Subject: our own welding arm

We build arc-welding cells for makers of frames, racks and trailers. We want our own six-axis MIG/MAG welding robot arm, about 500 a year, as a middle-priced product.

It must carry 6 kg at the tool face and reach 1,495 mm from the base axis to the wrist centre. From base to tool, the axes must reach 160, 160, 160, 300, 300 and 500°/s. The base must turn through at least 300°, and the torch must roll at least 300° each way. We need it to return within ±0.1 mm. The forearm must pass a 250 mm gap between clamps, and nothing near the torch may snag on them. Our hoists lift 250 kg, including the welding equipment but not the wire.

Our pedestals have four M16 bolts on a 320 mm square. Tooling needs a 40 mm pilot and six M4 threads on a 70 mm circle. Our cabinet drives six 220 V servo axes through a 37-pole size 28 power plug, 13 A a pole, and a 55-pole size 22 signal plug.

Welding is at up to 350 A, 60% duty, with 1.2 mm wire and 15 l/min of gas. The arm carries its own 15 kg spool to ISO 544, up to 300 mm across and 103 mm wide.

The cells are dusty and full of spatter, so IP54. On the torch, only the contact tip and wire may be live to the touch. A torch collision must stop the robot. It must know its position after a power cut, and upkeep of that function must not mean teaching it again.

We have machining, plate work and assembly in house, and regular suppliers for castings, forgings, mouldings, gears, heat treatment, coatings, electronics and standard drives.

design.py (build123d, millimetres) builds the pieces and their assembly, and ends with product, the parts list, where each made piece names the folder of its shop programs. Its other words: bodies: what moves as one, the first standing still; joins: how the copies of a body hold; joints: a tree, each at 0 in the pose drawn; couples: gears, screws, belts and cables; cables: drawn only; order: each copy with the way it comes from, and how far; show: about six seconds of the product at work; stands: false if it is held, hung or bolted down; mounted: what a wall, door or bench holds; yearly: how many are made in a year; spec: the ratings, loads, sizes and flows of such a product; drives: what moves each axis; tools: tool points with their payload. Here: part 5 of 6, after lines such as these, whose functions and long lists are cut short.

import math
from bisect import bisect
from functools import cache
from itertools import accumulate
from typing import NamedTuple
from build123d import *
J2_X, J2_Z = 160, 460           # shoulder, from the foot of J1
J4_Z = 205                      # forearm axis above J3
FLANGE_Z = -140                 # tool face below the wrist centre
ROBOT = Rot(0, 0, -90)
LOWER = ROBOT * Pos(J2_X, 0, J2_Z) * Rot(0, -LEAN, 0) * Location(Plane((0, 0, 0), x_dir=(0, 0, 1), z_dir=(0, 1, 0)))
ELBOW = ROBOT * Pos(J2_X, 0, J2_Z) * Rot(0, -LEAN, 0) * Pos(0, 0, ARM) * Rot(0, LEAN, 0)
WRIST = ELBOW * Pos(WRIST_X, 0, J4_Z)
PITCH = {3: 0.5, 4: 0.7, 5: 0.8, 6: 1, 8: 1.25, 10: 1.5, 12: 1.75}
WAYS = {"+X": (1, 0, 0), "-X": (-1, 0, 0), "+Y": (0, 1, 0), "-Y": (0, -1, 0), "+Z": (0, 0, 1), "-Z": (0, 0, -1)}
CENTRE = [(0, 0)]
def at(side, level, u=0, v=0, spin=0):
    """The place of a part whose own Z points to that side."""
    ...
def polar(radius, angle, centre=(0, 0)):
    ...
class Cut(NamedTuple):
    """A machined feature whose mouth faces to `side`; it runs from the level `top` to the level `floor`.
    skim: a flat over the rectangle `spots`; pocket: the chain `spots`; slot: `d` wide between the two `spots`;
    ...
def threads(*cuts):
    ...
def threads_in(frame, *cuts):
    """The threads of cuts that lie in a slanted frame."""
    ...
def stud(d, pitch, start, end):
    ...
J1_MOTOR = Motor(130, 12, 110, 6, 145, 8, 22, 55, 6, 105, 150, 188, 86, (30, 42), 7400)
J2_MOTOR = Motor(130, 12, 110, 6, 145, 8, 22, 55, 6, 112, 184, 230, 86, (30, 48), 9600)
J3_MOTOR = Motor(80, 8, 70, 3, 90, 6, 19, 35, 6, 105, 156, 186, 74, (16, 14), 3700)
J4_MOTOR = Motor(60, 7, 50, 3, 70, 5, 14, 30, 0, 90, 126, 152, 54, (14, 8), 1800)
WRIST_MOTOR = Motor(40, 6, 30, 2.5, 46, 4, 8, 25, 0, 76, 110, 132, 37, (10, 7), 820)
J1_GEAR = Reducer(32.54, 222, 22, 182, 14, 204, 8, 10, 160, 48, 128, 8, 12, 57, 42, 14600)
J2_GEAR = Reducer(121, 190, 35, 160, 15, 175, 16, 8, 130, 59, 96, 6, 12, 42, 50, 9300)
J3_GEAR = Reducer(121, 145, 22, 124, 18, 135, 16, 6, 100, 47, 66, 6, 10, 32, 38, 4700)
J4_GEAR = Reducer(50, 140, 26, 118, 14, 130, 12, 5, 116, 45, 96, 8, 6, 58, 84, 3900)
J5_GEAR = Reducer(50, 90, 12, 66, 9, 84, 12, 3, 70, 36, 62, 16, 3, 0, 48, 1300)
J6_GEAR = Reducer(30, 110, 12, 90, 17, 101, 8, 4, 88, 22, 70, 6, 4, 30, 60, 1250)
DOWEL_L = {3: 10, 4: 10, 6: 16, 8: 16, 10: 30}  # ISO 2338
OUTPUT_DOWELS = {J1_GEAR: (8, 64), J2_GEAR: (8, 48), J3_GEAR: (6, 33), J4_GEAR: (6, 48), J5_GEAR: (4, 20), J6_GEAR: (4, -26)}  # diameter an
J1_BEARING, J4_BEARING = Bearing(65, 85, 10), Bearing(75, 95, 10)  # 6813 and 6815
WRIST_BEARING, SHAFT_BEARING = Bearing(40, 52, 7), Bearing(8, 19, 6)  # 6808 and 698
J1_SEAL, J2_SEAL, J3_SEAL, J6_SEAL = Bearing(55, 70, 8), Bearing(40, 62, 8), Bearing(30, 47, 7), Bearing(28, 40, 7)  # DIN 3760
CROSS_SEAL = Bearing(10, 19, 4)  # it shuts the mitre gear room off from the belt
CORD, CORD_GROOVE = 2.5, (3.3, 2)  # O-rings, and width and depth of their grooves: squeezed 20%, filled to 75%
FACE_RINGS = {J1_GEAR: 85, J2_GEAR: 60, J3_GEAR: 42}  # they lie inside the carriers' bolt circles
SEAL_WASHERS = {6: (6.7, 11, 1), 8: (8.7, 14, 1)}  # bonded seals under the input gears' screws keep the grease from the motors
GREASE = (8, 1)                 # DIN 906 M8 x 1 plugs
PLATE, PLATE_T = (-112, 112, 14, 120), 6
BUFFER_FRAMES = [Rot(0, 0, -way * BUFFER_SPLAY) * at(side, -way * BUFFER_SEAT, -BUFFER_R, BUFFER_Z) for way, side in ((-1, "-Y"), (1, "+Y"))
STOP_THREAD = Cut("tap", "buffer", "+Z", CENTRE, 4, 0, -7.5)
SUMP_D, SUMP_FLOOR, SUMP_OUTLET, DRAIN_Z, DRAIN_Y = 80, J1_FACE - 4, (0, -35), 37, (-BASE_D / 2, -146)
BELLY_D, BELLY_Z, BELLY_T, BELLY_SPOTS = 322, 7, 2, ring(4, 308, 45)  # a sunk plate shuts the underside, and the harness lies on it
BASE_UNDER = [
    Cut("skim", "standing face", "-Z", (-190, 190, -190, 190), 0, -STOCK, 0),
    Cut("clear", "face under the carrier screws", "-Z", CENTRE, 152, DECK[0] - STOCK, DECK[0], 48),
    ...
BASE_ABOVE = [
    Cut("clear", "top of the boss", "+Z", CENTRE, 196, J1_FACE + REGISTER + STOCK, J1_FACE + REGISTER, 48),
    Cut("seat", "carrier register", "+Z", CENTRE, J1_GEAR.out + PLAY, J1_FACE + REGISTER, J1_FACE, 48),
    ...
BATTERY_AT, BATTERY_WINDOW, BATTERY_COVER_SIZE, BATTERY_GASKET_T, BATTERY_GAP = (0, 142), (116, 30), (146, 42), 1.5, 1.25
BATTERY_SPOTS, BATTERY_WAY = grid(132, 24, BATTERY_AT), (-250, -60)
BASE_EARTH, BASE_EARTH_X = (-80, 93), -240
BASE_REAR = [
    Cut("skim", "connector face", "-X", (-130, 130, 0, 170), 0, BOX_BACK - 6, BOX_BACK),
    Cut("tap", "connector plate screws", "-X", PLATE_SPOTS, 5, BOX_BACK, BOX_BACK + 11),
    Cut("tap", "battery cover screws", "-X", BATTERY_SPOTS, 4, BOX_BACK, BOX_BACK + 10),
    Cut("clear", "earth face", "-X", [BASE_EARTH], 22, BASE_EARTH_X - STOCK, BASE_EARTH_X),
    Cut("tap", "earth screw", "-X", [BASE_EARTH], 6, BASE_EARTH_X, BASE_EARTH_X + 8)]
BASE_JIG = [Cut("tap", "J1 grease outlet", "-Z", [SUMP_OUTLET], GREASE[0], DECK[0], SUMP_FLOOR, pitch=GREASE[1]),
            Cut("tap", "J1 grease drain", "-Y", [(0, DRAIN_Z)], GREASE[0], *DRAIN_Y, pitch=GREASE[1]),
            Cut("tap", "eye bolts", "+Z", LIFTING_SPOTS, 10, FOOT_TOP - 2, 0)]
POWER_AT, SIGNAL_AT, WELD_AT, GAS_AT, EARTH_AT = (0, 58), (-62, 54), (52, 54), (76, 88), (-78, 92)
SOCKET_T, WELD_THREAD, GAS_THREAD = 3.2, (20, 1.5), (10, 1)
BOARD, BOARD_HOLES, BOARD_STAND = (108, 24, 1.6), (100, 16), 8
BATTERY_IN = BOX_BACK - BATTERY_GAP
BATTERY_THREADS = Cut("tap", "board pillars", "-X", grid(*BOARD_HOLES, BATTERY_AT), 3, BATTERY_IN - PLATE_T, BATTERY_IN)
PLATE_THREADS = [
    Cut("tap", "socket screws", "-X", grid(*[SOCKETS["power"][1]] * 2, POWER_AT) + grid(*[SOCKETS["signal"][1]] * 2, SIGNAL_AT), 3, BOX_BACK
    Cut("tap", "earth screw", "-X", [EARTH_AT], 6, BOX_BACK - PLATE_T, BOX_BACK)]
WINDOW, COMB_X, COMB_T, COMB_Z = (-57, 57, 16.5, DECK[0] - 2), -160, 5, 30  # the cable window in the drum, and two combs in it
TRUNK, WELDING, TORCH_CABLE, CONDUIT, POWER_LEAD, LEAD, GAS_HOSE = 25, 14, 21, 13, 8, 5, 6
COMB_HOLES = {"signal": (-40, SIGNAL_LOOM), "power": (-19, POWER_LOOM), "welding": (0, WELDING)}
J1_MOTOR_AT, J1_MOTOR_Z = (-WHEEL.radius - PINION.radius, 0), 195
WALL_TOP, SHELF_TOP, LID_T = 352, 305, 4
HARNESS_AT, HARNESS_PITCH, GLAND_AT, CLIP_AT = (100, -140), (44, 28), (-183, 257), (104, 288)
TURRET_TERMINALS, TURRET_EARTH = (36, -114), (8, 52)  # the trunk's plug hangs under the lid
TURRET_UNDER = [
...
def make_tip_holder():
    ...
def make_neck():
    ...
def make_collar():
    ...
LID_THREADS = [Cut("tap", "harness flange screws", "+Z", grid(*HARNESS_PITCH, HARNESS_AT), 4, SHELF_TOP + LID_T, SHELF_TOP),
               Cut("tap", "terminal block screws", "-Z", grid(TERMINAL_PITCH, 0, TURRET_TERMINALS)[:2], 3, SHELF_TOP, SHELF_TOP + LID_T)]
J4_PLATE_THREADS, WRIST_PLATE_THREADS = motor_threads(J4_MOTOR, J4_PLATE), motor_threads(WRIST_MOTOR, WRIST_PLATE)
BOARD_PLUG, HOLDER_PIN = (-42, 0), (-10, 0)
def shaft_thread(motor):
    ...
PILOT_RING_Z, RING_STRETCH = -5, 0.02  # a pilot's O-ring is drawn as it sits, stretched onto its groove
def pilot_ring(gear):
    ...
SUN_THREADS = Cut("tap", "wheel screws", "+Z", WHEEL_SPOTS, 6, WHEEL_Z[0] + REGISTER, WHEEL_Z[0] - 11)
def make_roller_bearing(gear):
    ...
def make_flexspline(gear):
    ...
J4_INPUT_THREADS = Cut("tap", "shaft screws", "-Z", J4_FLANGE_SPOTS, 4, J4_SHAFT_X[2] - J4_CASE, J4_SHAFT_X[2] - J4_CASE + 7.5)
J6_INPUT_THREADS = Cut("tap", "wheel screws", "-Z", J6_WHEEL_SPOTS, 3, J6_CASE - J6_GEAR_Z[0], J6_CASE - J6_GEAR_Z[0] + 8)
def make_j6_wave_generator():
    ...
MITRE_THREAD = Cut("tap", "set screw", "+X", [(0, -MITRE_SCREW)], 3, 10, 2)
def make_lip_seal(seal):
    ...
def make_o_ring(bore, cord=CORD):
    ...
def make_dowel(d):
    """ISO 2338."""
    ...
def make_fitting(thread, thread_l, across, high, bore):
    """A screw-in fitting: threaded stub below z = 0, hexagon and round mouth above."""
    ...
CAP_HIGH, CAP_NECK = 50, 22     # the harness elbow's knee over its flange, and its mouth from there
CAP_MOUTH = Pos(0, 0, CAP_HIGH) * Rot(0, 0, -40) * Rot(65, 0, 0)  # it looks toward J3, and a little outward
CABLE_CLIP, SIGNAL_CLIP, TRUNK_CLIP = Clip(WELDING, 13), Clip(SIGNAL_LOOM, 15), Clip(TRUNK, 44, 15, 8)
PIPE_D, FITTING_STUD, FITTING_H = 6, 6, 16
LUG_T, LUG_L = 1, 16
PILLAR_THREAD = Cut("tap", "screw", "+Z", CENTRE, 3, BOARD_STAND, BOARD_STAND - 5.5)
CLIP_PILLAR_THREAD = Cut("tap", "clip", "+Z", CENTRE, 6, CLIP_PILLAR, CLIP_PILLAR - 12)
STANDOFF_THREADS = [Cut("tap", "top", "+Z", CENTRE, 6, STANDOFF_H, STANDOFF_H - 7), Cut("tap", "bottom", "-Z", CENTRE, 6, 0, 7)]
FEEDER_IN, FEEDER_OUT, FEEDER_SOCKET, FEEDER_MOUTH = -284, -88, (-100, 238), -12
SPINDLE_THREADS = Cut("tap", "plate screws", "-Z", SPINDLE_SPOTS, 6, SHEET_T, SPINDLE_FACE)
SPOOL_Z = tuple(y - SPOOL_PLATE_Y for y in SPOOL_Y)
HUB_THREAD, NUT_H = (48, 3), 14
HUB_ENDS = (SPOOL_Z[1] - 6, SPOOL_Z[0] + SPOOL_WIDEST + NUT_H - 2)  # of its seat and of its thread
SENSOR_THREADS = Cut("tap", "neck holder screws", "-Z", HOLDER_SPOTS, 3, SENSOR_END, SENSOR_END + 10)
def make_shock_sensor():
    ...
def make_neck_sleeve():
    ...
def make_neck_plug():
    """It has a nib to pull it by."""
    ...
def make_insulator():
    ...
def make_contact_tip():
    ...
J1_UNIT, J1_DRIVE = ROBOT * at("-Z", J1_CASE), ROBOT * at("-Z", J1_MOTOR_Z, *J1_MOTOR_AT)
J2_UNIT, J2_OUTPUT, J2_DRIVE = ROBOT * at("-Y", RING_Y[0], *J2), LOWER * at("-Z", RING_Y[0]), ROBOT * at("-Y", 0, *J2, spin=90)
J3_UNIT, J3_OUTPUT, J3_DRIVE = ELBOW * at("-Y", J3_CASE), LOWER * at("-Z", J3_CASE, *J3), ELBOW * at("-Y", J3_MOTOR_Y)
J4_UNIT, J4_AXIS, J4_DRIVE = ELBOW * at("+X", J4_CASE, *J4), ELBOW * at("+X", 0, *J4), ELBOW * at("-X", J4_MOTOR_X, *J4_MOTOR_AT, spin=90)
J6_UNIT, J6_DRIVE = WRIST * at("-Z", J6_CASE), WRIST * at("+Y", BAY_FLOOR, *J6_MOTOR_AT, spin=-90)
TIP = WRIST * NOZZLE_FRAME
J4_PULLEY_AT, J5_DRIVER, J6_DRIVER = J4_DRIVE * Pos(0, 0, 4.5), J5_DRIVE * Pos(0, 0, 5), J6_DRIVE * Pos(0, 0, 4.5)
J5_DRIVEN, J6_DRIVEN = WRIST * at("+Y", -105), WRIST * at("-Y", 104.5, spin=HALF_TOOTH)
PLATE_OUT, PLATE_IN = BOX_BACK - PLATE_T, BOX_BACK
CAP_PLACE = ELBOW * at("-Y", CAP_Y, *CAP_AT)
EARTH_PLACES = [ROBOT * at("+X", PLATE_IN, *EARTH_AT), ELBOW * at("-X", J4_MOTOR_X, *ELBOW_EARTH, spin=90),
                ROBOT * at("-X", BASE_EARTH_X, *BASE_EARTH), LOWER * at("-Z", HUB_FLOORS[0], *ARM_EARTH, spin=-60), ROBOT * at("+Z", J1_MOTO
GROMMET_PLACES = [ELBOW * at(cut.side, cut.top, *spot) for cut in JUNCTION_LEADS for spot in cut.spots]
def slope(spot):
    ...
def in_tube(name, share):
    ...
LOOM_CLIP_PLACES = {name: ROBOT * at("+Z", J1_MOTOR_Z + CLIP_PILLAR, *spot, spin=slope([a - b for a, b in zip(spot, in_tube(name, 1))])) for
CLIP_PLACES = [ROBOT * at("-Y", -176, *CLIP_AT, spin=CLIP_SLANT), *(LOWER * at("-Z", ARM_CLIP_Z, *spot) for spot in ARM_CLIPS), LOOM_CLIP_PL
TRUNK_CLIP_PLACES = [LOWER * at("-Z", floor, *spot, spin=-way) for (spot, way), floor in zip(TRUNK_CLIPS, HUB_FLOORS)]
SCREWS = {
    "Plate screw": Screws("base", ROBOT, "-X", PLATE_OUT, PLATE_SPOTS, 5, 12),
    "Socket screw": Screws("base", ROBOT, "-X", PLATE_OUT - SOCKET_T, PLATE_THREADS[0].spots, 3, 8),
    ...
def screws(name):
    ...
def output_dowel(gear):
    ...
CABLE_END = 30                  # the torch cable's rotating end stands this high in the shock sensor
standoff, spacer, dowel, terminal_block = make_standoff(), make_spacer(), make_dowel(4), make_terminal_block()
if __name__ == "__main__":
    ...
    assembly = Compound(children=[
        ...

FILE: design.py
        J6_UNIT * make_roller_bearing(J6_GEAR),  # J6 roller bearing-1
        J6_UNIT * make_flexspline(J6_GEAR),  # J6 flexspline-1
        J6_UNIT * output_dowel(J6_GEAR),  # J6 dowel-1
        J6_UNIT * make_j6_wave_generator(),  # J6 wave generator-1
        WRIST * make_flange(),  # Flange-1
        WRIST * at("-Z", J6_OUT) * make_lip_seal(J6_SEAL),  # J6 seal-1
        WRIST * Pos(*TOOL_DOWEL, FLANGE_Z - 4.5) * dowel,  # Tool dowel-1
        WRIST * make_shock_sensor(),  # Shock sensor-1
        WRIST * make_neck_holder(),  # Neck holder-1
        WRIST * make_neck_socket(),  # Neck socket-1
        WRIST * at("-X", PINCH_SEAT - 7, *PINCH_AT) * make_neck_plug(),  # Neck plug-1
        WRIST * at("+X", NECK_D / 2 - NECK_WALL, 0, KEY_Z) * make_dowel(KEY_D),  # Neck pin-1
        WRIST * Pos(0, 0, SOCKET_Z[2]) * make_fitting(CABLE_THREAD.d, 12, 19, CABLE_END, 8),  # Torch cable end-1
        WRIST * Pos(0, 0, NECK_RING_Z) * make_o_ring(NECK_D, NECK_CORD),  # Neck O-ring-1
        WRIST * make_collar(),  # Collar-1
        WRIST * make_neck(),  # Neck-1
        WRIST * make_neck_sleeve(),  # Neck sleeve-1
        TIP * make_tip_holder(),  # Tip holder-1
        TIP * make_contact_tip(),  # Contact tip-1
        TIP * make_insulator(),  # Insulator-1
        TIP * make_nozzle(),  # Nozzle-1
        *screws("Plate screw"),  # Plate screw
        *screws("Socket screw"),  # Socket screw
        *screws("Earth screw"),  # Earth screw
        *screws("Elbow earth screw"),  # Elbow earth screw
        *screws("Base earth screw"),  # Base earth screw
        *screws("Arm earth screw"),  # Arm earth screw
        *screws("Turret earth screw"),  # Turret earth screw
        *screws("Battery cover screw"),  # Battery cover screw
        *screws("Board screw"),  # Board screw
        *screws("Buffer screw"),  # Buffer screw
        *screws("Right cup screw"),  # Right cup screw
        *screws("Left cup screw"),  # Left cup screw
        *screws("Belly plate screw"),  # Belly plate screw
        *screws("J1 carrier screw"),  # J1 carrier screw
        *screws("J1 case screw"),  # J1 case screw
        *screws("J1 wheel screw"),  # J1 wheel screw
        *screws("J1 motor screw"),  # J1 motor screw
        *screws("Lid screw"),  # Lid screw
        *screws("Harness flange screw"),  # Harness flange screw
        *screws("Turret terminal screw"),  # Turret terminal screw
        *screws("J2 case screw"),  # J2 case screw
        *screws("J2 motor screw"),  # J2 motor screw
        *screws("J2 input screw"),  # J2 input screw
        *screws("Post screw"),  # Post screw
        *screws("Spacer screw"),  # Spacer screw
        *screws("Spool plate screw"),  # Spool plate screw
        *screws("Spindle screw"),  # Spindle screw
        *screws("Guard screw"),  # Guard screw
        *screws("J2 carrier screw"),  # J2 carrier screw
        *screws("J3 carrier screw"),  # J3 carrier screw
        *screws("J3 case screw"),  # J3 case screw
        *screws("J3 motor screw"),  # J3 motor screw
        *screws("J3 input screw"),  # J3 input screw
        *screws("J4 reducer screw"),  # J4 reducer screw
        *screws("J4 shaft screw"),  # J4 shaft screw
        *screws("Retainer screw"),  # Retainer screw
        *screws("J4 pulley screw"),  # J4 pulley screw
        *screws("J4 motor screw"),  # J4 motor screw
        *screws("J4 plate screw"),  # J4 plate screw
        *screws("Elbow cover screw"),  # Elbow cover screw
        *screws("Harness elbow screw"),  # Harness elbow screw
        *screws("Junction box screw"),  # Junction box screw
        *screws("Terminal screw"),  # Terminal screw
        *screws("Tray screw"),  # Tray screw
        *screws("Standoff screw"),  # Standoff screw
        *screws("Feeder screw"),  # Feeder screw
        *screws("J4 output screw"),  # J4 output screw
        *screws("J5 reducer screw"),  # J5 reducer screw
        *screws("J5 motor screw"),  # J5 motor screw
        *screws("J6 motor screw"),  # J6 motor screw
        *screws("J5 plate screw"),  # J5 plate screw
        *screws("J6 plate screw"),  # J6 plate screw
        *screws("Hub screw"),  # Hub screw
        *screws("Right cover screw"),  # Right cover screw
        *screws("Left cover screw"),  # Left cover screw
        *screws("J5 output screw"),  # J5 output screw
        *screws("Foot screw"),  # Foot screw
        *screws("J6 reducer screw"),  # J6 reducer screw
        *screws("J6 wheel screw"),  # J6 wheel screw
        *screws("J6 output screw"),  # J6 output screw
        *screws("Sensor screw"),  # Sensor screw
        *screws("Holder screw"),  # Holder screw
        *screws("Pinch screw"),  # Pinch screw
        *screws("Neck screw"),  # Neck screw
    ])


# ---------------------------------------------------------------- the product
ORANGE, GREY, BLACK = "#f26419 paint", "dark grey paint", "black paint"
A356, ALUMINIUM, STEEL, GEAR_STEEL, SHAFT_STEEL = "aluminium A356", "aluminium 6061-T6", "mild steel S235", "case-hardening steel 16MnCr5", "alloy steel 42CrMo4"
MADE = {
    "Base": ("cast iron", GREY, *BASE_UNDER, *BASE_ABOVE, *BASE_REAR, *BASE_JIG),

    "Turret": ("ductile iron", ORANGE, *TURRET_UNDER, *TURRET_ABOVE, *TURRET_RIGHT, *TURRET_LEFT, *TURRET_JIG),
    "Lower arm": (A356, ORANGE, *ARM_DRAINS, *ARM_JIG),
    "Elbow": (A356, ORANGE, *ELBOW_RIGHT, *ELBOW_LEFT_CUTS, *ELBOW_FRONT, *ELBOW_REAR, *ELBOW_ABOVE),
    "Forearm": (A356, ORANGE, *FOREARM_JIG),
    "Left cover": (A356, ORANGE),
    "Right cover": (A356, ORANGE),
    "Wrist housing": (A356, ORANGE, *WRIST_UNDER, SLEEVE_SCREW, *WRIST_GREASE),
    "Wrist cheek": (ALUMINIUM, ORANGE, *CHEEK_FOOT),
    "Junction box": (ALUMINIUM, BLACK, TERMINAL_THREADS),
    "J1 tube": ("steel C45", "steel"),
    "J1 liner": ("acetal (POM)", "white plastic"),
    "J1 buffer": ("aluminium 6063-T6", "aluminium"),
    "J1 wheel": (GEAR_STEEL, "steel"),
    "J1 pinion": (GEAR_STEEL, "steel", PINION_SCREW),
    "J4 shaft": (ALUMINIUM, "aluminium", *J4_SHAFT_HOLES),
    "J4 pulley": (ALUMINIUM, "aluminium"),
    "J4 spacer": (ALUMINIUM, "aluminium"),
    "J4 motor pulley": (ALUMINIUM, "aluminium", *J4_MOTOR_PULLEY.set_screws),
    "Wrist pulley": (ALUMINIUM, "aluminium", *WRIST_PULLEY.set_screws),
    "J5 pulley": (ALUMINIUM, "aluminium", *J5_PULLEY.set_screws),
    "Wrist pulley ring": ("stainless steel 304", "steel"),
    "J5 pulley ring": ("stainless steel 304", "steel"),
    "Guide tube": (ALUMINIUM, "aluminium"),
    "Torch guide": ("phenolic laminate", "black plastic"),
    "Guide comb": ("rubber NBR", "black rubber"),
    "J6 input hub": (SHAFT_STEEL, "blackened steel"),
    "Sleeve": (SHAFT_STEEL, "steel"),
    "Cross shaft": (SHAFT_STEEL, "steel"),
    "Pinion shaft": (GEAR_STEEL, "steel"),
    "J6 wheel": (GEAR_STEEL, "steel"),
    "Seal tube": (GEAR_STEEL, "steel"),
    "Cable bush": ("phenolic laminate", "brown plastic"),
    "Flange": (SHAFT_STEEL, "blackened steel", *FLANGE_HOLES),
    "Neck holder": ("phenolic laminate", "#b4b4b4 plastic"),
    "Neck socket": ("brass C360", "brass", CABLE_THREAD, *PINCH_SCREW),
    "Collar": ("brass C360", "brass", *COLLAR_SCREW),
    "Neck": ("copper", "copper"),
    "Tip holder": ("brass C360", "brass", *TIP_HOLES),
    "Nozzle": ("copper", "nickel", NOZZLE_NUT),
    "Connector plate": (STEEL, GREY, *PLATE_THREADS),
    "Battery cover": (STEEL, GREY, BATTERY_THREADS),
    "Battery gasket": ("rubber NBR", "black rubber"),
    "J1 stop": ("steel C45", "blackened steel"),
    "Belly plate": (STEEL, "zinc steel"),
    "J4 retainer": (STEEL, "zinc steel"),
    "Turret lid": (STEEL, ORANGE, *LID_THREADS),
    "Elbow cover": ("aluminium 5052-H32", ORANGE),
    "J4 motor plate": (STEEL, "zinc steel", J4_PLATE_THREADS),
    "Wrist motor plate": (STEEL, "zinc steel", WRIST_PLATE_THREADS),
    "Gasket": ("foam", "#d9550f rubber"),  # closed-cell EPDM
    "Harness comb": ("rubber NBR", "black rubber"),
    "Feeder tray": (STEEL, BLACK),
    "Spool post": (STEEL, BLACK),
    "Spacer": ("free-cutting steel 11SMnPb30", "blackened steel", *SPACER_THREADS),
    "Spool plate": (STEEL, BLACK, GUARD_THREADS),
    "Guard disc": ("acrylic", "clear"),
    "Guard band": ("acrylic", "clear"),
    "Battery board": ("FR4", "green plastic"),
}
pieces = {name: {"folder": name.lower().replace(" ", "_"), "material": material, "finish": finish, "threads": threads(*cuts)}
          for name, (material, finish, *cuts) in MADE.items()}
pieces["Neck"]["threads"] += threads_in(NOZZLE_FRAME, NECK_THREAD)
pieces["J1 stop"]["threads"] += [thread for frame in BUFFER_FRAMES for thread in threads_in(frame, STOP_THREAD)]
pieces["Tip holder"]["threads"] += stud(*TIP_THREAD, FINE_RELIEF[1] - NECK_END, STUD_END) + stud(*TIP_THREAD, INSULATOR_NUT[1] - FINE_RELIEF[1], INSULATOR_NUT[0])


def buy(name, what, grams, material="steel", finish="steel", thread=(), **more):
    pieces[name] = {"bought": what, "material": material, "finish": finish, "grams": round(grams, 1), "threads": list(thread), **more}


for axis, motor, rating in (("J1", J1_MOTOR, "1.5 kW, 4.8 N m, 9 A"), ("J2", J2_MOTOR, "2 kW, 6.4 N m, 11 A"), ("J3", J3_MOTOR, "750 W, 2.4 N m, 4.5 A"),
                            ("J4", J4_MOTOR, "400 W, 1.27 N m, 2.8 A"), ("Wrist", WRIST_MOTOR, "150 W, 0.48 N m, 1.6 A")):
    seal = "shaft seal, " * (motor is J1_MOTOR)  # its shaft stands in the grease room
    what = f"AC servo motor 220 V, {rating}, {motor.frame} frame, with {seal}PTC thermal protector, 24 V brake and 23-bit absolute encoder"
    buy(f"{axis} stator", what, 0.52 * motor.grams, finish=BLACK)
    buy(f"{axis} rotor", what, 0.24 * motor.grams, thread=threads(shaft_thread(motor)) if motor.key else ())
    buy(f"{axis} brake", what, 0.19 * motor.grams, finish=BLACK)
    buy(f"{axis} encoder", what, 0.05 * motor.grams, "aluminium", BLACK)
# The reducers of J2 and J3 are of the compact series, sizes 60 and 25, which bears half as much again as the older one of the same diameter.
for axis, gear, rated, peak in (("J1", J1_GEAR, 490, 1225), ("J2", J2_GEAR, 600, 1500), ("J3", J3_GEAR, 245, 612)):
    what = f"{'hollow' if gear is J1_GEAR else 'compact'} cycloidal reducer {gear.ratio}:1, {rated} N m rated, {peak} N m to start and stop, {gear.flange} flange, with angular-contact main bearings"
    buy(f"{axis} case", what, 0.34 * gear.grams, finish="blackened steel")
    buy(f"{axis} carrier", what, 0.5 * gear.grams, finish="blackened steel", thread=threads(gear.out_threads))
    buy(f"{axis} main bearing", what, 0.045 * gear.grams)
    buy("J1 sun gear" if gear is J1_GEAR else f"{axis} input gear", what, 0.07 * gear.grams, thread=threads(SUN_THREADS) if gear is J1_GEAR else ())
    buy(f"{axis} pilot O-ring", f"O-ring {round(pilot_ring(gear) * (1 - RING_STRETCH))} x {CORD}, fitted with 2% stretch", 0.02 * gear.pilot, "rubber NBR", "black rubber")
    pieces[f"{axis} face O-ring"] = {"bought": f"ORING {FACE_RINGS[gear]}x{CORD}", "material": "rubber NBR"}
pieces["J1 motor O-ring"] = {"bought": f"ORING {J1_MOTOR.pilot}x{CORD}", "material": "rubber NBR"}
pieces["Neck O-ring"] = {"bought": f"ORING {NECK_D}x{NECK_CORD}", "material": "rubber FKM"}
for axis, seal in (("J1", J1_SEAL), ("J2", J2_SEAL), ("J3", J3_SEAL), ("J6", J6_SEAL)):
    buy(f"{axis} seal", "shaft seal DIN 3760 A {} x {} x {}".format(*seal), 0.3 * seal.d, "rubber FKM", "black rubber")
for axis, motor in (("J2", J2_MOTOR), ("J3", J3_MOTOR)):
    buy(f"{axis} seal washer", "bonded seal washer M{}, {} x {} x {}, steel with NBR lip".format(motor.screw, *SEAL_WASHERS[motor.screw]), 0.08 * motor.screw, finish="zinc steel")
buy("Cross shaft seal", "shaft seal {} x {} x {}".format(*CROSS_SEAL), 1.5, "rubber FKM", "black rubber")
for axis, gear, inputs in (("J4", J4_GEAR, [J4_INPUT_THREADS]), ("J5", J5_GEAR, []), ("J6", J6_GEAR, [J6_INPUT_THREADS])):
    seals = "output lip seal, open on the input side" if gear is J6_GEAR else "lip seals, greased for life"
    what = f"{'hollow ' * bool(gear.bore)}strain wave reducer {gear.ratio}:1, {gear.flange} flange, with crossed-roller bearing and {seals}"
    buy(f"{axis} circular spline", what, 0.36 * gear.grams)
    buy(f"{axis} roller bearing", what, 0.1 * gear.grams)
    buy(f"{axis} flexspline", what, 0.35 * gear.grams, thread=threads(gear.out_threads))
    buy(f"{axis} wave generator", what, 0.19 * gear.grams, thread=threads(*inputs))
for name, number, bearing, grams in (("J1", 6813, J1_BEARING, 128), ("J4", 6815, J4_BEARING, 150), ("Wrist", 6808, WRIST_BEARING, 33)):
    for part, share in (("inner", 0.4), ("outer", 0.6)):
        buy(f"{name} bearing {part}", "ball bearing {}-2RS, {} x {} x {}".format(number, *bearing), share * grams)
pieces |= {name: {"bought": f"ISO4762 M{s.m}x{s.length}", "finish": "blackened steel"} for name, s in SCREWS.items()}
pieces |= {name: {"bought": what} for name, what in (
    ("Shaft bearing inner", "BEARING 698"), ("Shaft bearing outer", "BEARING 698"), ("Cheek dowel", "ISO2338 4x10"), ("Tool dowel", "ISO2338 4x10"), ("Tray dowel", "ISO2338 4x10"),
    ("Stop dowel", "ISO2338 10x30"), ("Neck pin", "ISO2338 3x10"),
    ("Pinion set screw", "ISO4026 M5x5"), ("J4 set screw", "ISO4026 M4x6"), ("Set screw", "ISO4026 M3x5"), ("Sleeve set screw", "ISO4026 M5x16"),
    ("J2 washer", "ISO7089 M12"), ("J3 washer", "ISO7089 M10"), ("J4 washer", "ISO7089 M6"), ("Guard washer", "ISO7089 M4"), ("Welding socket nut", "ISO4035 M{}x{}".format(*WELD_THREAD)),
    ("Gas coupling nut", "ISO4035 M{}x{}".format(*GAS_THREAD)), ("Conduit coupling nut", "ISO4035 M{}x{}".format(*COUPLING_THREAD)))}
pieces |= {f"J{k + 1} dowel": {"bought": f"ISO2338 {d}x{DOWEL_L[d]}"} for k, (d, _) in enumerate(OUTPUT_DOWELS.values())}
buy("J4 belt", "timing belt HTD 470-5M-9", 17, "rubber CR", "black rubber")
buy("J5 belt", "timing belt 663-3GT-6, 120 N working tension", 10, "rubber CR", "black rubber")
buy("J6 belt", "timing belt 759-3GT-6, 120 N working tension", 11, "rubber CR", "black rubber")
buy("Mitre gear", "hardened mitre gear, module 1.25, 20 teeth, bore 8", 30, thread=threads(MITRE_THREAD))
buy("Shim", "shim ring 8 x 11 x 1", 0.3)
buy("Grease plug", "screw plug DIN 906 M8 x 1", 2.5, thread=stud(*GREASE, 0, -8))
buy("Limiter", "split compression limiter M4, 5.6 x 8", 0.5, finish="zinc steel")
buy("Access plug", "ribbed blanking plug for a 14 mm hole", 1.3, "rubber NBR", "black rubber")
buy("Grommet", "split grommet, hole 8, cable 5 to 6", 0.3, "rubber NBR", "black rubber")
buy("Cover grommet", "wiper grommet, hole 64, for a turning tube of 56", 7, "rubber NBR", "black rubber")
buy("Cover lead grommet", "split four-way cable grommet with strain relief, for a 38 x 14 slot in sheet", 5, "rubber NBR", "black rubber")
buy("Lead grommet", "split four-way cable grommet with strain relief", 11, "rubber NBR", "black rubber")
buy("Earth washer", "serrated lock washer DIN 6798 A 6.4", 0.4)
buy("Earth lug", "earth ring lug M6, 2.5 mm2", 1.6, "copper", "tin")
buy("Grease elbow", "elbow compression fitting M8 x 1 for a 6 mm pipe", 14, "brass", "brass", stud(*GREASE, 0, -FITTING_STUD))
buy("Grease union", "straight compression fitting M8 x 1 for a 6 mm pipe", 10, "brass", "brass", stud(*GREASE, 0, -FITTING_STUD))
buy("Power socket", "keyed socket MIL-DTL-5015 28-21, 37 poles, 500 V 13 A", 110, "aluminium", "aluminium")
buy("Signal socket", "keyed socket MIL-DTL-26482 22-55, 55 poles, 50 V 7.5 A", 70, "aluminium", "aluminium")
buy("Welding socket", "welding socket 35-50 in an insulating panel sleeve, 400 A", 130, "PA6-GF30", "black plastic", stud(*WELD_THREAD, 0, -18))
buy("Gas coupling", "bulkhead gas coupling DN 5, M10 x 1", 25, "brass", "brass", stud(*GAS_THREAD, 0, -14))
buy("Pillar", "brass pillar M3 x 8, male and female", 1.5, "brass", "brass", stud(3, PITCH[3], 0, -PLATE_T) + threads(PILLAR_THREAD))
for name, grams in (("Harness flange", 26), ("Harness ball", 10)):
    buy(name, "hinged, flanged conduit clamp with ball joint, size 25", grams, "PA6", "black plastic")
buy("Harness elbow", "hinged, flanged swivel elbow with conduit clamp, size 25", 80, "PA6", "black plastic")
buy("Welding gland", "elbow cable gland M25 x 1.5", 35, "PA6", "black plastic", stud(25, 1.5, 0, -12))
for name, liner, sizes, kind, grams in (("Cable clip", "Clip liner", CABLE_CLIP, "cable clamp", 11), ("Signal clip", "Signal clip liner", SIGNAL_CLIP, "cable clamp", 13),
                                        ("Trunk clip", "Trunk clip liner", TRUNK_CLIP, "conduit clamp on a swivel stalk,", 24)):
    what = f"hinged {kind} {sizes.cable} with M6 stud and split rubber liner"
    buy(name, what, grams, finish="blackened steel" if sizes.tilt else "zinc steel", thread=stud(6, PITCH[6], 0, -sizes.stud))
    buy(liner, what, 0.2 * sizes.cable, "rubber EPDM", "black rubber")
buy("Clip pillar", "steel pillar M6 x 30, male and female", 19, finish="zinc steel", thread=stud(6, PITCH[6], 0, -8) + threads(CLIP_PILLAR_THREAD))
buy("Terminal block", "keyed plug-in connector block: 18 crimp poles 500 V 16 A and, behind a barrier, 42 poles 50 V 5 A", 45, "PA6", "green plastic")
buy("Standoff", "standoff insulator 25 mm, M6", 22, "bakelite", "black plastic", threads(*STANDOFF_THREADS))
SPOOL_HUB, WIRE = "spool hub with drive pin and friction brake", "welding wire 1.2 mm, 15 kg on its spool"
buy("Wire feeder", "closed four-roll wire feeder 24 V 80 W, 1 to 18 m/min, in an insulating housing, with gas valve and insulated welding socket", 4700, "PA6-GF30", "black plastic")
buy("Conduit coupling", "insulating wire conduit quick coupling M12 x 1.25, with nickel-plated sleeve", 45, "PA6-GF30", "nickel", stud(*COUPLING_THREAD, 0, -COUPLING_STUB))
buy("Coupling washer", "insulating washer 12.5 x 50 x 3", 7, "PA6", "black plastic")
buy("Spool spindle", SPOOL_HUB, 720, finish="blackened steel", thread=threads(SPINDLE_THREADS))
buy("Spool hub", SPOOL_HUB, 150, "PA6", "black plastic", stud(*HUB_THREAD, *HUB_ENDS))
buy("Spool nut", "spool nut M48 x 3", 55, "PA6", "black plastic", threads(Cut("tap", "hub", "+Z", CENTRE, HUB_THREAD[0], SPOOL_Z[1] + NUT_H, SPOOL_Z[1], pitch=HUB_THREAD[1])))
buy("Spool", WIRE, 750, "PS", "black plastic", prop=True)
buy("Wire", WIRE, 15000, finish="copper", prop=True)
buy("Shock sensor", "hollow torch shock sensor with insulated bore and nose, keyway and 24 V break contact", 1350, "aluminium", "aluminium", threads(SENSOR_THREADS))
# The cable's end turns endlessly in its own shell, so that J4 and J6 don't twist the cable; its inside isn't drawn
buy("Torch cable end", "rotating power connection M16 x 1 of the coaxial torch cable, 350 A, gas-tight, with two slip rings 24 V", 60, "brass", "brass", stud(CABLE_THREAD.d, CABLE_THREAD.pitch, 0, -12))
buy("Neck plug", "silicone pull plug for a 9.5 mm hole, 250 C", 0.6, "silicone", "black rubber")
buy("Neck sleeve", "glass-braided silicone sleeve 16 x 1.2, 250 C, 4 kV", 8, "silicone", "black rubber")
buy("Insulator", "nozzle insulator for 350 A torches, glass-silicone 400 C in a metal jacket, with brass threads M12 x 1 and M18 x 1", 35, "glass-silicone laminate", "nickel",
    threads(INSULATOR_THREAD) + stud(*NOZZLE_THREAD, NOZZLE_Z[1], INSULATOR_Z[0]))
buy("Contact tip", "contact tip M6 x 28 for 1.2 mm wire", 9, "copper", "copper", stud(6, PITCH[6], TIP_Z, TIP_Z + TIP_STUD))


def copies(*names):
    """Names of copies: a screw's name gives all of them, "name*3" three, and a plain name its only one."""
    out = []
    for name in names:
        stem, _, count = name.partition("*")
        numbered = name[-1].isdigit() and not count
        out += [name] if numbered else [f"{stem}-{k + 1}" for k in range(len(SCREWS[name].spots) if name in SCREWS else int(count or 1))]
    return out


def motor_parts(axis, k=1):
    return [f"{axis} {part}-{k}" for part in ("stator", "brake", "encoder")]


BODIES = {
    "base": ["Base"],
    "turret": ["Turret", "J1 case", "J1 main bearing*2", "J1 pilot O-ring", "J1 bearing outer", "J1 seal", "J1 motor O-ring", *motor_parts("J1"), "Turret lid", "Harness flange", "Harness ball",
               "Terminal block-2", "Welding gland", *(f"{name}-{k}" for name in ("Cable clip", "Clip liner") for k in (1, 4, 5)), "Signal clip", "Signal clip liner", "Clip pillar*3",
               "Earth washer-5", "Earth lug-5", "Grease plug-1", "Grease plug-3", "J2 case", "J2 main bearing*2", "J2 pilot O-ring", "J2 seal", *motor_parts("J2"),
               "Spool post", "Spacer*2", "Spool plate", "Guard disc", "Guard band", "Guard washer*3", "Spool spindle", "Conduit coupling", "Coupling washer", "Conduit coupling nut"],
    "j1 gear": ["J1 sun gear", "J1 wheel", "J1 bearing inner"],
    "j1 rotor": ["J1 rotor", "J1 pinion", "Pinion set screw"],
    "j2 rotor": ["J2 rotor", "J2 input gear", "J2 seal washer"],
    "spool": ["Spool hub", "Spool", "Wire", "Spool nut"],
    "lower arm": ["Lower arm", "J2 carrier", "J2 face O-ring", "J3 carrier", "J3 face O-ring", "J2 washer*6", "J3 washer*6", "Trunk clip*2", "Trunk clip liner*2",
                  "J2 dowel", "J3 dowel", "Cable clip-2", "Cable clip-3", "Clip liner-2", "Clip liner-3", "Grease plug-4", "Grease plug-5", "Earth washer-4", "Earth lug-4"],
    "elbow": ["Elbow", "J3 case", "J3 main bearing*2", "J3 pilot O-ring", "J3 seal", *motor_parts("J3"), "Grease plug-6", "Elbow cover", "Junction box", "Terminal block",
              "Harness elbow", *motor_parts("J4"), "J4 motor plate", "J4 belt", "J4 bearing outer", "J4 circular spline", "J4 roller bearing",
              "J4 retainer", "Cover grommet", "Cover lead grommet", "Grommet*6", "Earth washer-2", "Earth lug-2", "Tray dowel*2", "Feeder tray", "Standoff*4", "Wire feeder"],
    "j3 rotor": ["J3 rotor", "J3 input gear", "J3 seal washer"],
    "j4 rotor": ["J4 rotor", "J4 motor pulley", "J4 set screw*2"],
    "j4 input": ["J4 wave generator", "J4 shaft", "J4 pulley", "J4 spacer", "J4 bearing inner"],
    "forearm": ["Forearm", "J4 flexspline", "J4 dowel", "J4 washer*8", "Guide tube", "Torch guide", "Guide comb*2", "Access plug*3", "Lead grommet", "Gasket*2", "Limiter*14",
                "Right cover", "Left cover", *motor_parts("Wrist"), *motor_parts("Wrist", 2), "Wrist motor plate*2", "J5 belt", "J6 belt",
                "J5 circular spline", "J5 roller bearing", "J6 input hub", "Cross shaft seal", "Wrist bearing inner", "Shaft bearing outer*2"],
    "j5 rotor": ["Wrist rotor-1", "Wrist pulley-1", "Wrist pulley ring-1", "Set screw-1", "Set screw-7"],
    "j5 input": ["J5 wave generator", "J5 pulley", "J5 pulley ring", "Set screw-4", "Set screw-10"],
    "j6 rotor": ["Wrist rotor-2", "Wrist pulley-2", "Wrist pulley ring-2", "Set screw-2", "Set screw-8"],
    "cross shaft": ["Cross shaft", "Wrist pulley-3", "Wrist pulley ring-3", "Set screw-3", "Set screw-9", "Shaft bearing inner*2", "Shim-1", "Mitre gear-1", "Set screw-5"],
    "wrist": ["Wrist housing", "Wrist cheek", "Cheek dowel*2", "J5 flexspline", "J5 dowel", *(f"Grease plug-{k}" for k in range(7, 11)), "Wrist bearing outer",
              "Seal tube", "Cable bush", "Sleeve", "Sleeve set screw", "Shaft bearing outer-3", "Shaft bearing outer-4", "J6 circular spline", "J6 roller bearing"],
    "pinion shaft": ["Pinion shaft", "Shaft bearing inner-3", "Shaft bearing inner-4", "Shim-2", "Mitre gear-2", "Set screw-6"],
    "j6 input": ["J6 wave generator", "J6 wheel"],
    "torch": ["Flange", "J6 flexspline", "J6 dowel", "J6 seal", "Tool dowel", "Shock sensor", "Neck holder", "Neck socket", "Neck pin", "Torch cable end", "Neck O-ring",
              "Neck plug", "Collar", "Neck", "Neck sleeve", "Tip holder", "Contact tip", "Insulator", "Nozzle"],
}


def spot_in(frame, *xyz):
    return [round(c, 4) for c in (frame * Pos(*xyz)).position]


def way_in(frame, way):
    way = WAYS.get(way, way)
    return [round(c, 6) for c in ((frame * Pos(*way)).position - frame.position).normalized()]


def hinge(name, on, moves, frame, way="+Z", **more):
    return {"name": name, "type": "hinge", "on": on, "moves": moves, "at": spot_in(frame, 0, 0, 0), "axis": way_in(frame, way), **more}


def couple(follows, drive, follower, driver, **how):
    return {"follows": follows, "drive": drive, "between": copies(follower, driver), **how}


def drive(joint, motor, k, rated, peak, speed, **more):
    return {"joint": joint, "by": [f"{motor} stator-{k}", f"{motor} rotor-{k}"], "rated": rated, "peak": peak, "speed": speed, "brake": True, **more}


# ---------------------------------------------------------------- cables where they run inside
FRAMES = {"base": ROBOT, "turret": ROBOT, "lower arm": LOWER, "elbow": ELBOW, "forearm": WRIST, "wrist": WRIST, "torch": WRIST}


def cable(d, *route, bend=None, finish="black rubber"):
    """A cable through corners (x, y, z), each in the frame of the body named before it, and rounded to the bend's radius or its own fourth number."""
    owners, spots, radii = [], [], []
    for item in route:
        if isinstance(item, str):
            owner = item
        else:
            owners.append(owner)
            spots.append(Vector(spot_in(FRAMES[owner], *item[:3])))
            radii.append(item[3] if len(item) > 3 else bend or 3.2 * d)
    ways = [(b - a).normalized() for a, b in zip(spots, spots[1:])]
    through = [(owners[0], spots[0], ways[0])]
    for owner, spot, radius, come, go in zip(owners[1:], spots[1:], radii[1:], ways, ways[1:]):
        tangent = radius * math.tan(math.radians(come.get_angle(go) / 2))
        through += [(owner, spot - come * tangent, come), (owner, spot + go * tangent, go)]
    through.append((owners[-1], spots[-1], ways[-1]))
    kept = [here for here, following in zip(through, through[1:]) if (following[1] - here[1]).length > 2] + through[-1:]
    return {"d": d, "finish": finish, "through": [[owner, [round(c, 2) for c in spot], [round(c, 4) for c in way]] for owner, spot, way in kept]}


TAIL = PLATE_OUT + 16           # where the sockets end inside the base
FLANGE_END = (*HARNESS_AT, SHELF_TOP)
FEEDER_PLUG = (-160, 21, 146)
LANES = {"signal": (136, 149, 0), "power": (119.5, 137, 0), "welding": (105, 104, 12)}  # radius of each line's slack turn, the angle at which it turns in, and its rise from there
BATTERY_END = [a + b for a, b in zip(BATTERY_AT, BOARD_PLUG)]
WIRE_START, WIRE_END, CONDUIT_START, CONDUIT_KNEE = (spot_in(ROBOT.inverse() * SPOOL_FRAME, out, *COUPLING_AT) for out in (30, SPOOL_ARM, SPOOL_ARM + 30, SPOOL_ARM + 190))


def on_axis(body, frame, *levels):
    """Corners along the Z of a frame."""
    return [tuple(spot_in(FRAMES[body].inverse() * frame, 0, 0, level)) for level in levels]


def in_clip(name, beyond):
    """A corner on the line through a clip over the J1 tube."""
    return on_axis("turret", LOOM_CLIP_PLACES[name] * (SIGNAL_CLIP if name == "signal" else CABLE_CLIP).eye, beyond)[0]


def through_j1(name, *ending):
    """The way of a line through the comb, in a slack turn on the belly plate, and up the lined tube to its clip: a metre of free length takes J1's twist."""
    (across, d), (lane, turn_in, lift) = COMB_HOLES[name], LANES[name]
    low, bend, step = BELLY_Z + d / 2 + 0.5, 3 * d + 1, (turn_in + 90) / 3
    entry = [(-184, across, COMB_Z), (COMB_X + 2 * COMB_T + (across + 96) / 2, across, COMB_Z, across + 95), (-lane / 3, -lane, low, lane / 1.7)]
    turn = [(*polar(lane / math.cos(math.radians(step / 2)), step * (k + 0.5) - 90), low, lane) for k in range(3)]
    hub, foot = polar(lane - bend, turn_in), in_tube(name, 0)
    quarter = (slope([a - b for a, b in zip(foot, hub)]) - math.degrees(math.acos(bend / math.dist(foot, hub))) - turn_in) % 360 / 4
    inward = [(*polar(bend / math.cos(math.radians(quarter)), turn_in + k * quarter, hub), low, bend) for k in (1, 3)]
    rise = [(*foot, low + lift, bend), (*foot, 82, bend), (*in_tube(name, 0.5), 126, bend), "turret", (*in_tube(name, 1), 170, bend), (*in_tube(name, 1), in_clip(name, 0)[2], bend)]
    return *entry, *turn, *inward, *rise, *ending


def line(name, socket, *ending):
    d = COMB_HOLES[name][1]
    return cable(d, "base", (TAIL, *socket), (-250, *socket), *through_j1(name, *ending), bend=3 * d + 1)


def branch(d, name, beyond, *ending, **more):
    """A lead that leaves its loom behind the clip."""
    return cable(d, "turret", in_clip(name, 10), in_clip(name, beyond), *ending, **more)


def trunk_loop():
    """The way of the trunk and its cores from the turret's lid, in a free loop, to the clip in the lower arm's hub."""
    return (*HARNESS_AT, 350, TRUNK_BEND), (127, -164, 391, TRUNK_BEND), "lower arm", (*on_axis("lower arm", TRUNK_EYES[0], 37)[0], TRUNK_BEND)

def wrist_lead(k, *ending):
    """From the terminal block out through the elbow's cover, in a free loop that takes all of J4, along the torch guide, and up into the motor tunnel."""
    (y, z), out, (x, wide) = GUIDE_LEADS[k], COVER_LEAD_YS[k], LEAD_SPOTS[k]
    start, back, way = 116 - 0.7 * out, -21 if k < 2 else -33, math.copysign(1, y)
    loop = [(back, out, COVER_LEAD_Z), (back, way * 74, COVER_LEAD_Z + 12, 30), (back, way * 74, J4_Z + z + 28, 24), (back, y, J4_Z + z)]
    return cable(LEAD, "elbow", (start, TERMINAL_Y, 128), (start, out, COVER_LEAD_Z), *loop, "forearm", (-440, y, z), (-428, y, z), (x, wide, z), *ending)


def torch_cable(d, aside, start, end):
    """It lies in a bow between the prongs, which gives J5 the length that it takes when the wrist is straight."""
    bow = [(x, y + aside, z, radius) for x, y, z, radius in TORCH_BOW]
    return cable(d, "elbow", *start, (0, aside, J4_Z), "forearm", (-450, aside, 0), *bow[:-1], "wrist", bow[-1], (0, aside, -100), "torch", *end)


J5_X, J6_X = J5_MOTOR_AT[0], J6_MOTOR_AT[0]
POWER_Y, ENCODER_Y = (BAY_FLOOR - behind for _, behind in WRIST_MOTOR.plugs)  # of the J6 motor's plugs; those of J5 lie opposite
TORCH_BOW = [(-365, 0, 0, 80), (-262, 54, -16, 80), (-150, -34, 4, 80), (0, 0, 26, 66)]
SWIVEL_Z = SOCKET_Z[2] + CABLE_END
TRUNK_EYES, TRUNK_BEND = [place * TRUNK_CLIP.eye for place in TRUNK_CLIP_PLACES], 3 * TRUNK + 1
PLUG_FACE, TRUNK_PLUG = SHELF_TOP - TERMINAL_SIZE[2], (TURRET_TERMINALS[0] - 22, TURRET_TERMINALS[1] + 5)
CABLES = [
    line("signal", SIGNAL_AT, in_clip("signal", 20)),
    line("power", POWER_AT, in_clip("power", 54), (*in_clip("power", 54)[:2], PLUG_FACE)),
    branch(POWER_LEAD, "power", 46, (-11, -100, 276), (-11, -15, 270), bend=3 * POWER_LEAD + 1),
    branch(POWER_LEAD, "power", 38, (56, -92, 284), (44, -20, 290), (24, 52, 320), (20, 60, 400), (84, 82, 554), (J2_X - 15, 82, 554)),
    branch(LEAD, "signal", 28, (56, -74, 276), (-24, -40, 300), (-26, 0, 325), (-26, 0, 351)),
    branch(LEAD, "signal", 30, (70, -66, 274), (40, 10, 280), (30, 56, 310), (28, 68, 400), (86, 112, 536), (J2_X, 150, 533), (J2_X, 192, 532)),
    # Under the lid the cores of J3 to J6, feeder and stop loop are plugged, and the gas hose is coupled, so that the trunk is changed as a whole.
    branch(12, "signal", 54, (TURRET_TERMINALS[0] + 22, TURRET_TERMINALS[1] + 5, PLUG_FACE + 1)),
    cable(14, "turret", (*TRUNK_PLUG, PLUG_FACE), (*TRUNK_PLUG, 246), (HARNESS_AT[0] - 3, HARNESS_AT[1], 248), (HARNESS_AT[0] - 3, *FLANGE_END[1:]), bend=42.5),
    cable(TRUNK, "turret", FLANGE_END, *trunk_loop(), *on_axis("lower arm", TRUNK_EYES[0], -30), (95, 14, -125), (200, -16, -126), (420, -24, -122), *on_axis("lower arm", TRUNK_EYES[1], -24, 13),
          (659, 44, -178), "elbow", *on_axis("elbow", CAP_PLACE * CAP_MOUTH, 30, 0), bend=TRUNK_BEND),
    cable(16, "elbow", (CAP_AT[0], CAP_Y - CAP_HIGH, CAP_AT[1]), (CAP_AT[0], -28, CAP_AT[1] - 2), (140, 40, 114), (140, TERMINAL_Y, 120)),
    *(cable(LEAD, "elbow", (x, OUTLET_Y, TERMINAL_Z[0]), (x, OUTLET_Y, low), (outlet + 4, OUTLET_Y + 8, low - 14), (outlet, J3_MOTOR_Y + behind, 30), (outlet, J3_MOTOR_Y + behind, 8))
      for x, low, (outlet, behind) in zip(J3_OUTLETS, (76, 68), J3_MOTOR.plugs)),
    cable(LEAD, "elbow", (J4_OUTLETS[0], OUTLET_Y, TERMINAL_Z[1]), (J4_OUTLETS[0], OUTLET_Y, 170), (J4_OUTLETS[0], J4_MOTOR_AT[0] - 6, 170), bend=3 * LEAD + 0.5),
    cable(LEAD, "elbow", (J4_OUTLETS[1], OUTLET_Y, TERMINAL_Z[1]), (J4_OUTLETS[1], OUTLET_Y, 168), (197, J4_MOTOR_AT[0] - 3, 170)),
    # Each wrist lead has a service loop in the tunnel, so that it is plugged in outside before its motor goes in.
    wrist_lead(0, (*LEAD_SPOTS[0], 54), (-416, 62, 54), (-374, 64, 70), (-370, POWER_Y, 86), (J6_X - 5, POWER_Y, 86)),
    wrist_lead(1, (*LEAD_SPOTS[1], 54), (-420, -64, 52), (-376, -66, 52), (-372, ENCODER_Y, 86), (J6_X - 5, ENCODER_Y, 86)),
    wrist_lead(2, (*LEAD_SPOTS[2], 80), (-384, 65, 88), (J5_X - 48, 65, 90), (J5_X - 22, -ENCODER_Y, 86), (J5_X - 5, -ENCODER_Y, 86)),
    wrist_lead(3, (*LEAD_SPOTS[3], 80), (-384, -65, 88), (J5_X - 28, -62, 89), (J5_X - 28, -POWER_Y, 87), (J5_X - 5, -POWER_Y, 86)),
    cable(LEAD, "elbow", (FEEDER_OUTLET, OUTLET_Y, TERMINAL_Z[0]), (FEEDER_OUTLET, OUTLET_Y, 74), (50, 90, 74), (-40, 58, 118), (-160, 44, 140), FEEDER_PLUG),
    line("welding", WELD_AT, in_clip("welding", 54), (GLAND_AT[0], -89, GLAND_AT[1]), (GLAND_AT[0], -138, GLAND_AT[1])),
    # Outside, the welding cable is clamped in three rubber-lined clips; the loops at shoulder and elbow are long enough for all of J2 and J3.
    cable(WELDING, "turret", (GLAND_AT[0] + 27, -165, GLAND_AT[1]), (-110, -165, GLAND_AT[1] - 2), (0, -180, 244), *on_axis("turret", CLIP_PLACES[0] * CABLE_CLIP.eye, -62, 50), (198, -226, 392),
          "lower arm", (50, -40, -212), (104, ARM_CLIPS[0][1], ARM_CLIP_Z - CABLE_CLIP.high), (190, ARM_CLIPS[0][1], ARM_CLIP_Z - CABLE_CLIP.high), (330, -54, -180),
          (460, ARM_CLIPS[1][1], ARM_CLIP_Z - CABLE_CLIP.high), (560, ARM_CLIPS[1][1], ARM_CLIP_Z - CABLE_CLIP.high),
          "elbow", (-76, -150, 130), (FEEDER_SOCKET[0], -92, FEEDER_SOCKET[1]), (FEEDER_SOCKET[0], FEEDER_MOUTH, FEEDER_SOCKET[1]), bend=3.6 * WELDING),
    torch_cable(TORCH_CABLE, 0, [(FEEDER_OUT, *J4)], [(0, 0, SWIVEL_Z)]),
    cable(3.5, "torch", (0, 0, SWIVEL_Z), (0, 0, NECK_KNEE, NECK_R), spot_in(NOZZLE_FRAME, 0, 0, TIP_Z + TIP_STUD), finish="steel"),  # the torch cable's wire liner
    torch_cable(2, 8, [FEEDER_PLUG, (-156, 30, 152), (-92, 24, J4_Z), (-64, 8, J4_Z)], [(0, 8, SWIVEL_Z + 12), (0, 16, SWIVEL_Z)]),  # the shock sensor's two cores, in the torch cable's sleeve
    cable(1.2, "turret", WIRE_START, WIRE_END, finish="copper"),
    # The wire conduit plugs into quick couplings at both ends and is cut to suit the cell: 1.1 m for the job below, 1.7 m for the whole range of J2 and J3 (1.48 m between its ends).
    cable(CONDUIT, "turret", CONDUIT_START, (*CONDUIT_KNEE, 440), (-552, 70, 975, 420), "elbow", (-340, 4, J4_Z, 56), (FEEDER_IN, *J4)),
    # The gas hose joins the signal loom behind the sockets, runs on in the trunk, and leaves it in the junction box.
    cable(GAS_HOSE, "base", (PLATE_OUT + 14, *GAS_AT), (-248, *GAS_AT), (-226, 30, 72), (-222, -44, 68), (-212, -48, 38), *through_j1("signal"), in_clip("signal", 30),
          (106, -104, 246), (HARNESS_AT[0] + 7, HARNESS_AT[1], 272), (HARNESS_AT[0] + 7, *FLANGE_END[1:]), finish="blue plastic"),
    cable(PIPE_D, "base", (0, SUMP_OUTLET[1] - FITTING_H, DRAIN_Z), (0, DRAIN_Y[1] + FITTING_H, DRAIN_Z), finish="white plastic"),  # J1's grease drain
    cable(GAS_HOSE, "elbow", (134, 50, 116), (GAS_OUTLET[0], GAS_OUTLET[1], 122), (*GAS_OUTLET, 66), (50, 80, 66), (-40, 62, 108), (-180, 54, 136), (-180, 21, 146), finish="blue plastic"),
    cable(3, "base", (PLATE_IN + 3, EARTH_AT[0] + LUG_L, EARTH_AT[1]), (PLATE_IN + 3, EARTH_AT[0] + 30, EARTH_AT[1]), (-248, -24, 84),
          (-250, POWER_AT[0] - 8, POWER_AT[1] + 14), (TAIL, POWER_AT[0] - 8, POWER_AT[1] + 14), finish="green plastic"),
    cable(3, "base", (BASE_EARTH_X - 3, BASE_EARTH[0] + LUG_L, BASE_EARTH[1]), (BASE_EARTH_X - 3, -44, BASE_EARTH[1]), (-200, -36, 78), (-196, 4, 84),
          (-246, POWER_AT[0], POWER_AT[1] + 21), (TAIL, POWER_AT[0], POWER_AT[1] + 19), finish="green plastic"),
    branch(3, "power", 24, (32, -80, 212), (33, -34, 208), (46, 4, 204), (44, TURRET_EARTH[1], J1_MOTOR_Z + 3), (TURRET_EARTH[0] + LUG_L, TURRET_EARTH[1], J1_MOTOR_Z + 3), finish="green plastic"),
    # The lower arm's earth core leaves the trunk behind its clip.
    cable(3, "turret", (*TRUNK_PLUG, PLUG_FACE), (*TRUNK_PLUG, 246, 42.5), (*HARNESS_AT, 248, 42.5), *trunk_loop(), *on_axis("lower arm", TRUNK_EYES[0], -30), (60, 38, -141),
          (*polar(57, 60), HUB_FLOORS[0] - 4), (*polar(LUG_L, 60, ARM_EARTH), HUB_FLOORS[0] - 3), finish="green plastic"),
    cable(3, "elbow", (132, TERMINAL_Y, 129), (132, 15, 134), (55, 15, 134), (55, 20, 166), (57, ELBOW_EARTH[0], 166), (J4_MOTOR_X - 3, ELBOW_EARTH[0], J4_Z - LUG_L), finish="green plastic"),
    # The battery's lead has a service loop: the cover comes away with the board while the controller stays on.
    cable(3, "base", (BATTERY_IN + BOARD_STAND + 5, *BATTERY_END), (-242, *BATTERY_END), (-242, 30, 150), (-242, 30, 129), (-246, -30, 136), (*BATTERY_WAY, 138), (*BATTERY_WAY, SIGNAL_AT[1] + 12),
          (TAIL, BATTERY_WAY[1], SIGNAL_AT[1] + 12), finish="red plastic"),
]


# ---------------------------------------------------------------- order of assembly
def first(*names):
    return {"put": [copy for name in names for copy in ([name] if name[0] == "@" else copies(name))]}


def put(frame, side, travel, *names):
    return first(*names) | {"from": way_in(frame, side), "travel": travel}


def bring(frame, moves, *names):
    """A way in of several straight moves, listed from the piece's place outward."""
    return first(*names) | {"path": [[c * Vector(move).length for c in way_in(frame, move)] for move in moves]}


def drive_in(*names):
    return [put(SCREWS[name].frame, SCREWS[name].side, SCREWS[name].length + 2, name) for name in names]


def group(name, *steps):
    return {"group": name, "steps": list(steps)}


def servo(axis, k=1):
    return first(*motor_parts(axis, k), f"{axis} rotor-{k}")


def cycloid(axis):
    return f"{axis} case", f"{axis} carrier", f"{axis} main bearing*2"


def strain_wave(axis):
    return [f"{axis} {part}" for part in ("circular spline", "roller bearing", "flexspline", "wave generator")]


def rings(name, k=1):
    return f"{name} bearing inner-{k}", f"{name} bearing outer-{k}"


def earthing(k, screw):
    return [put(EARTH_PLACES[k - 1], "+Z", 60, f"Earth washer-{k}"), put(EARTH_PLACES[k - 1], "+Z", 60, f"Earth lug-{k}"), *drive_in(screw)]


def wrist_motor(axis, k, place):
    return group(f"{axis} motor", servo("Wrist", k), put(place, "+Z", 30, f"Wrist motor plate-{k}"), *drive_in(f"{axis} motor screw"),
                 put(place, "+Z", 25, f"@{axis} driver"), put(place, "+X", 10, f"Set screw-{k}"), put(place, "+Y", 10, f"Set screw-{k + 6}"))


def dowelled(axis, unit):
    return put(unit, "+Z", 10, f"{axis} dowel")


def clip_on(k):
    return put(CLIP_PLACES[k - 1], "+Z", 15, f"Cable clip-{k}", f"Clip liner-{k}")


def cup_on(k, screw):
    return [put(ROBOT * BUFFER_FRAMES[k - 1], "+Z", 20, f"J1 buffer-{k}"), put(ROBOT * BUFFER_FRAMES[k - 1], "+Z", 35, screw)]


def j4_output(name, top):
    """The two top ones go in through the driver holes, the others from below."""
    names = [f"{name}-{k + 1}" for k, spot in enumerate(J4_GEAR.out_spots()) if (spot in TOP_SCREWS) == top]
    return put(WRIST, "+X", 520, *names) if top else bring(WRIST, [(32, 0, 0), (0, 0, -140)], *names)


def belt_on(axis):
    return {"put": [f"{axis} belt-1"], "in_place": "wound"}  # it is endless: slipped over its pulleys, and tensioned by sliding the motor plate


def limiters(k):
    return [f"Limiter-{len(COVER_SPOTS) * (k - 1) + n + 1}" for n in range(len(COVER_SPOTS))]


def belt_cover(name, k, inside):
    return group(name.lower(), first(name), put(WRIST, inside, 10, *limiters(k)), put(WRIST, inside, 5, f"Gasket-{k}"))


STAKED = {"J5 driver": ("Wrist pulley-1", "Wrist pulley ring-1", J5_DRIVER), "J5 driven": ("J5 pulley", "J5 pulley ring", J5_DRIVEN),
          "J6 driver": ("Wrist pulley-2", "Wrist pulley ring-2", J6_DRIVER), "J6 driven": ("Wrist pulley-3", "Wrist pulley ring-3", J6_DRIVEN)}
ORDER = [
    group("connectors", first("Connector plate"), put(ROBOT, "-X", 20, "Welding socket"), put(ROBOT, "+X", 15, "Welding socket nut"),
          put(ROBOT, "-X", 20, "Gas coupling"), put(ROBOT, "+X", 10, "Gas coupling nut"), put(ROBOT, "-X", 20, "Power socket", "Signal socket"),
          *drive_in("Socket screw"), *earthing(1, "Earth screw")),
    group("battery", first("Battery cover"), put(ROBOT, "+X", 5, "Battery gasket"), put(ROBOT, "+X", 8, "Pillar*4"), put(ROBOT, "+X", 5, "Battery board"), *drive_in("Board screw")),
    group("J1 stop", first("J1 stop"), *cup_on(1, "Right cup screw"), *cup_on(2, "Left cup screw")),
    group("J1 tube", first("J1 tube"), put(ROBOT, "-Z", 80, "J1 liner-1"), put(ROBOT, "+Z", 80, "J1 liner-2")),
    group("turret lid", first("Turret lid"), put(ROBOT, "-Z", 10, "Terminal block-2"), *drive_in("Turret terminal screw")),
    group("J1 reducer", first(*cycloid("J1"), "J1 sun gear"), put(ROBOT, "+Z", 30, "J1 pilot O-ring"), put(ROBOT, "-Z", 5, "J1 face O-ring"),
          dowelled("J1", J1_UNIT), put(ROBOT, "+Z", 10, "J1 wheel"), *drive_in("J1 wheel screw"), put(ROBOT, "+Z", 15, *rings("J1"))),
    group("J1 motor", servo("J1"), put(ROBOT, "-Z", 60, "J1 motor O-ring"), put(ROBOT, "-Z", 50, "J1 pinion"), put(ROBOT, "-X", 10, "Pinion set screw")),
    group("turret", first("Turret"), put(ROBOT, "+Z", 170, "J1 seal"), put(ROBOT, "-Z", 80, "@J1 reducer"), *drive_in("J1 case screw"),
          put(ROBOT, "+Z", 180, "Grease plug-1"), put(ROBOT, "+Z", 170, "Clip pillar*3"), *earthing(5, "Turret earth screw"),
          put(ROBOT, "+Z", 230, "@J1 motor"), *drive_in("J1 motor screw"), put(ROBOT, "+Y", 60, "J2 seal")),
    group("J2 motor", servo("J2"), put(J2_DRIVE, "+Z", 60, "J2 input gear"), put(J2_DRIVE, "+Z", 40, "J2 seal washer"), *drive_in("J2 input screw")),
    group("J2 reducer", first(*cycloid("J2")), put(ROBOT, "+Y", 20, "J2 pilot O-ring"), put(ROBOT, "-Y", 5, "J2 face O-ring"), dowelled("J2", J2_OUTPUT)),
    group("J3 motor", servo("J3"), put(J3_DRIVE, "+Z", 40, "J3 input gear"), put(J3_DRIVE, "+Z", 40, "J3 seal washer"), *drive_in("J3 input screw")),
    group("J3 reducer", first(*cycloid("J3")), put(ELBOW, "+Y", 20, "J3 pilot O-ring"), put(ELBOW, "-Y", 5, "J3 face O-ring"), dowelled("J3", J3_OUTPUT)),
    group("J4 reducer", first(*strain_wave("J4")), dowelled("J4", J4_UNIT), put(ELBOW, "-X", 10, "J4 shaft"), *drive_in("J4 shaft screw")),
    group("J4 motor", servo("J4"), put(ELBOW, "-X", 35, "J4 motor plate"), *drive_in("J4 motor screw"), put(ELBOW, "-X", 30, "J4 motor pulley"),
          put(J4_DRIVE, "+X", 12, "J4 set screw-1"), put(J4_DRIVE, "+Y", 12, "J4 set screw-2")),
    group("junction box", first("Junction box"), put(ELBOW, "-Y", 40, "Terminal block"), *drive_in("Terminal screw"),
          *(put(place, "+Z", 6, f"Grommet-{k + 1}") for k, place in enumerate(GROMMET_PLACES))),
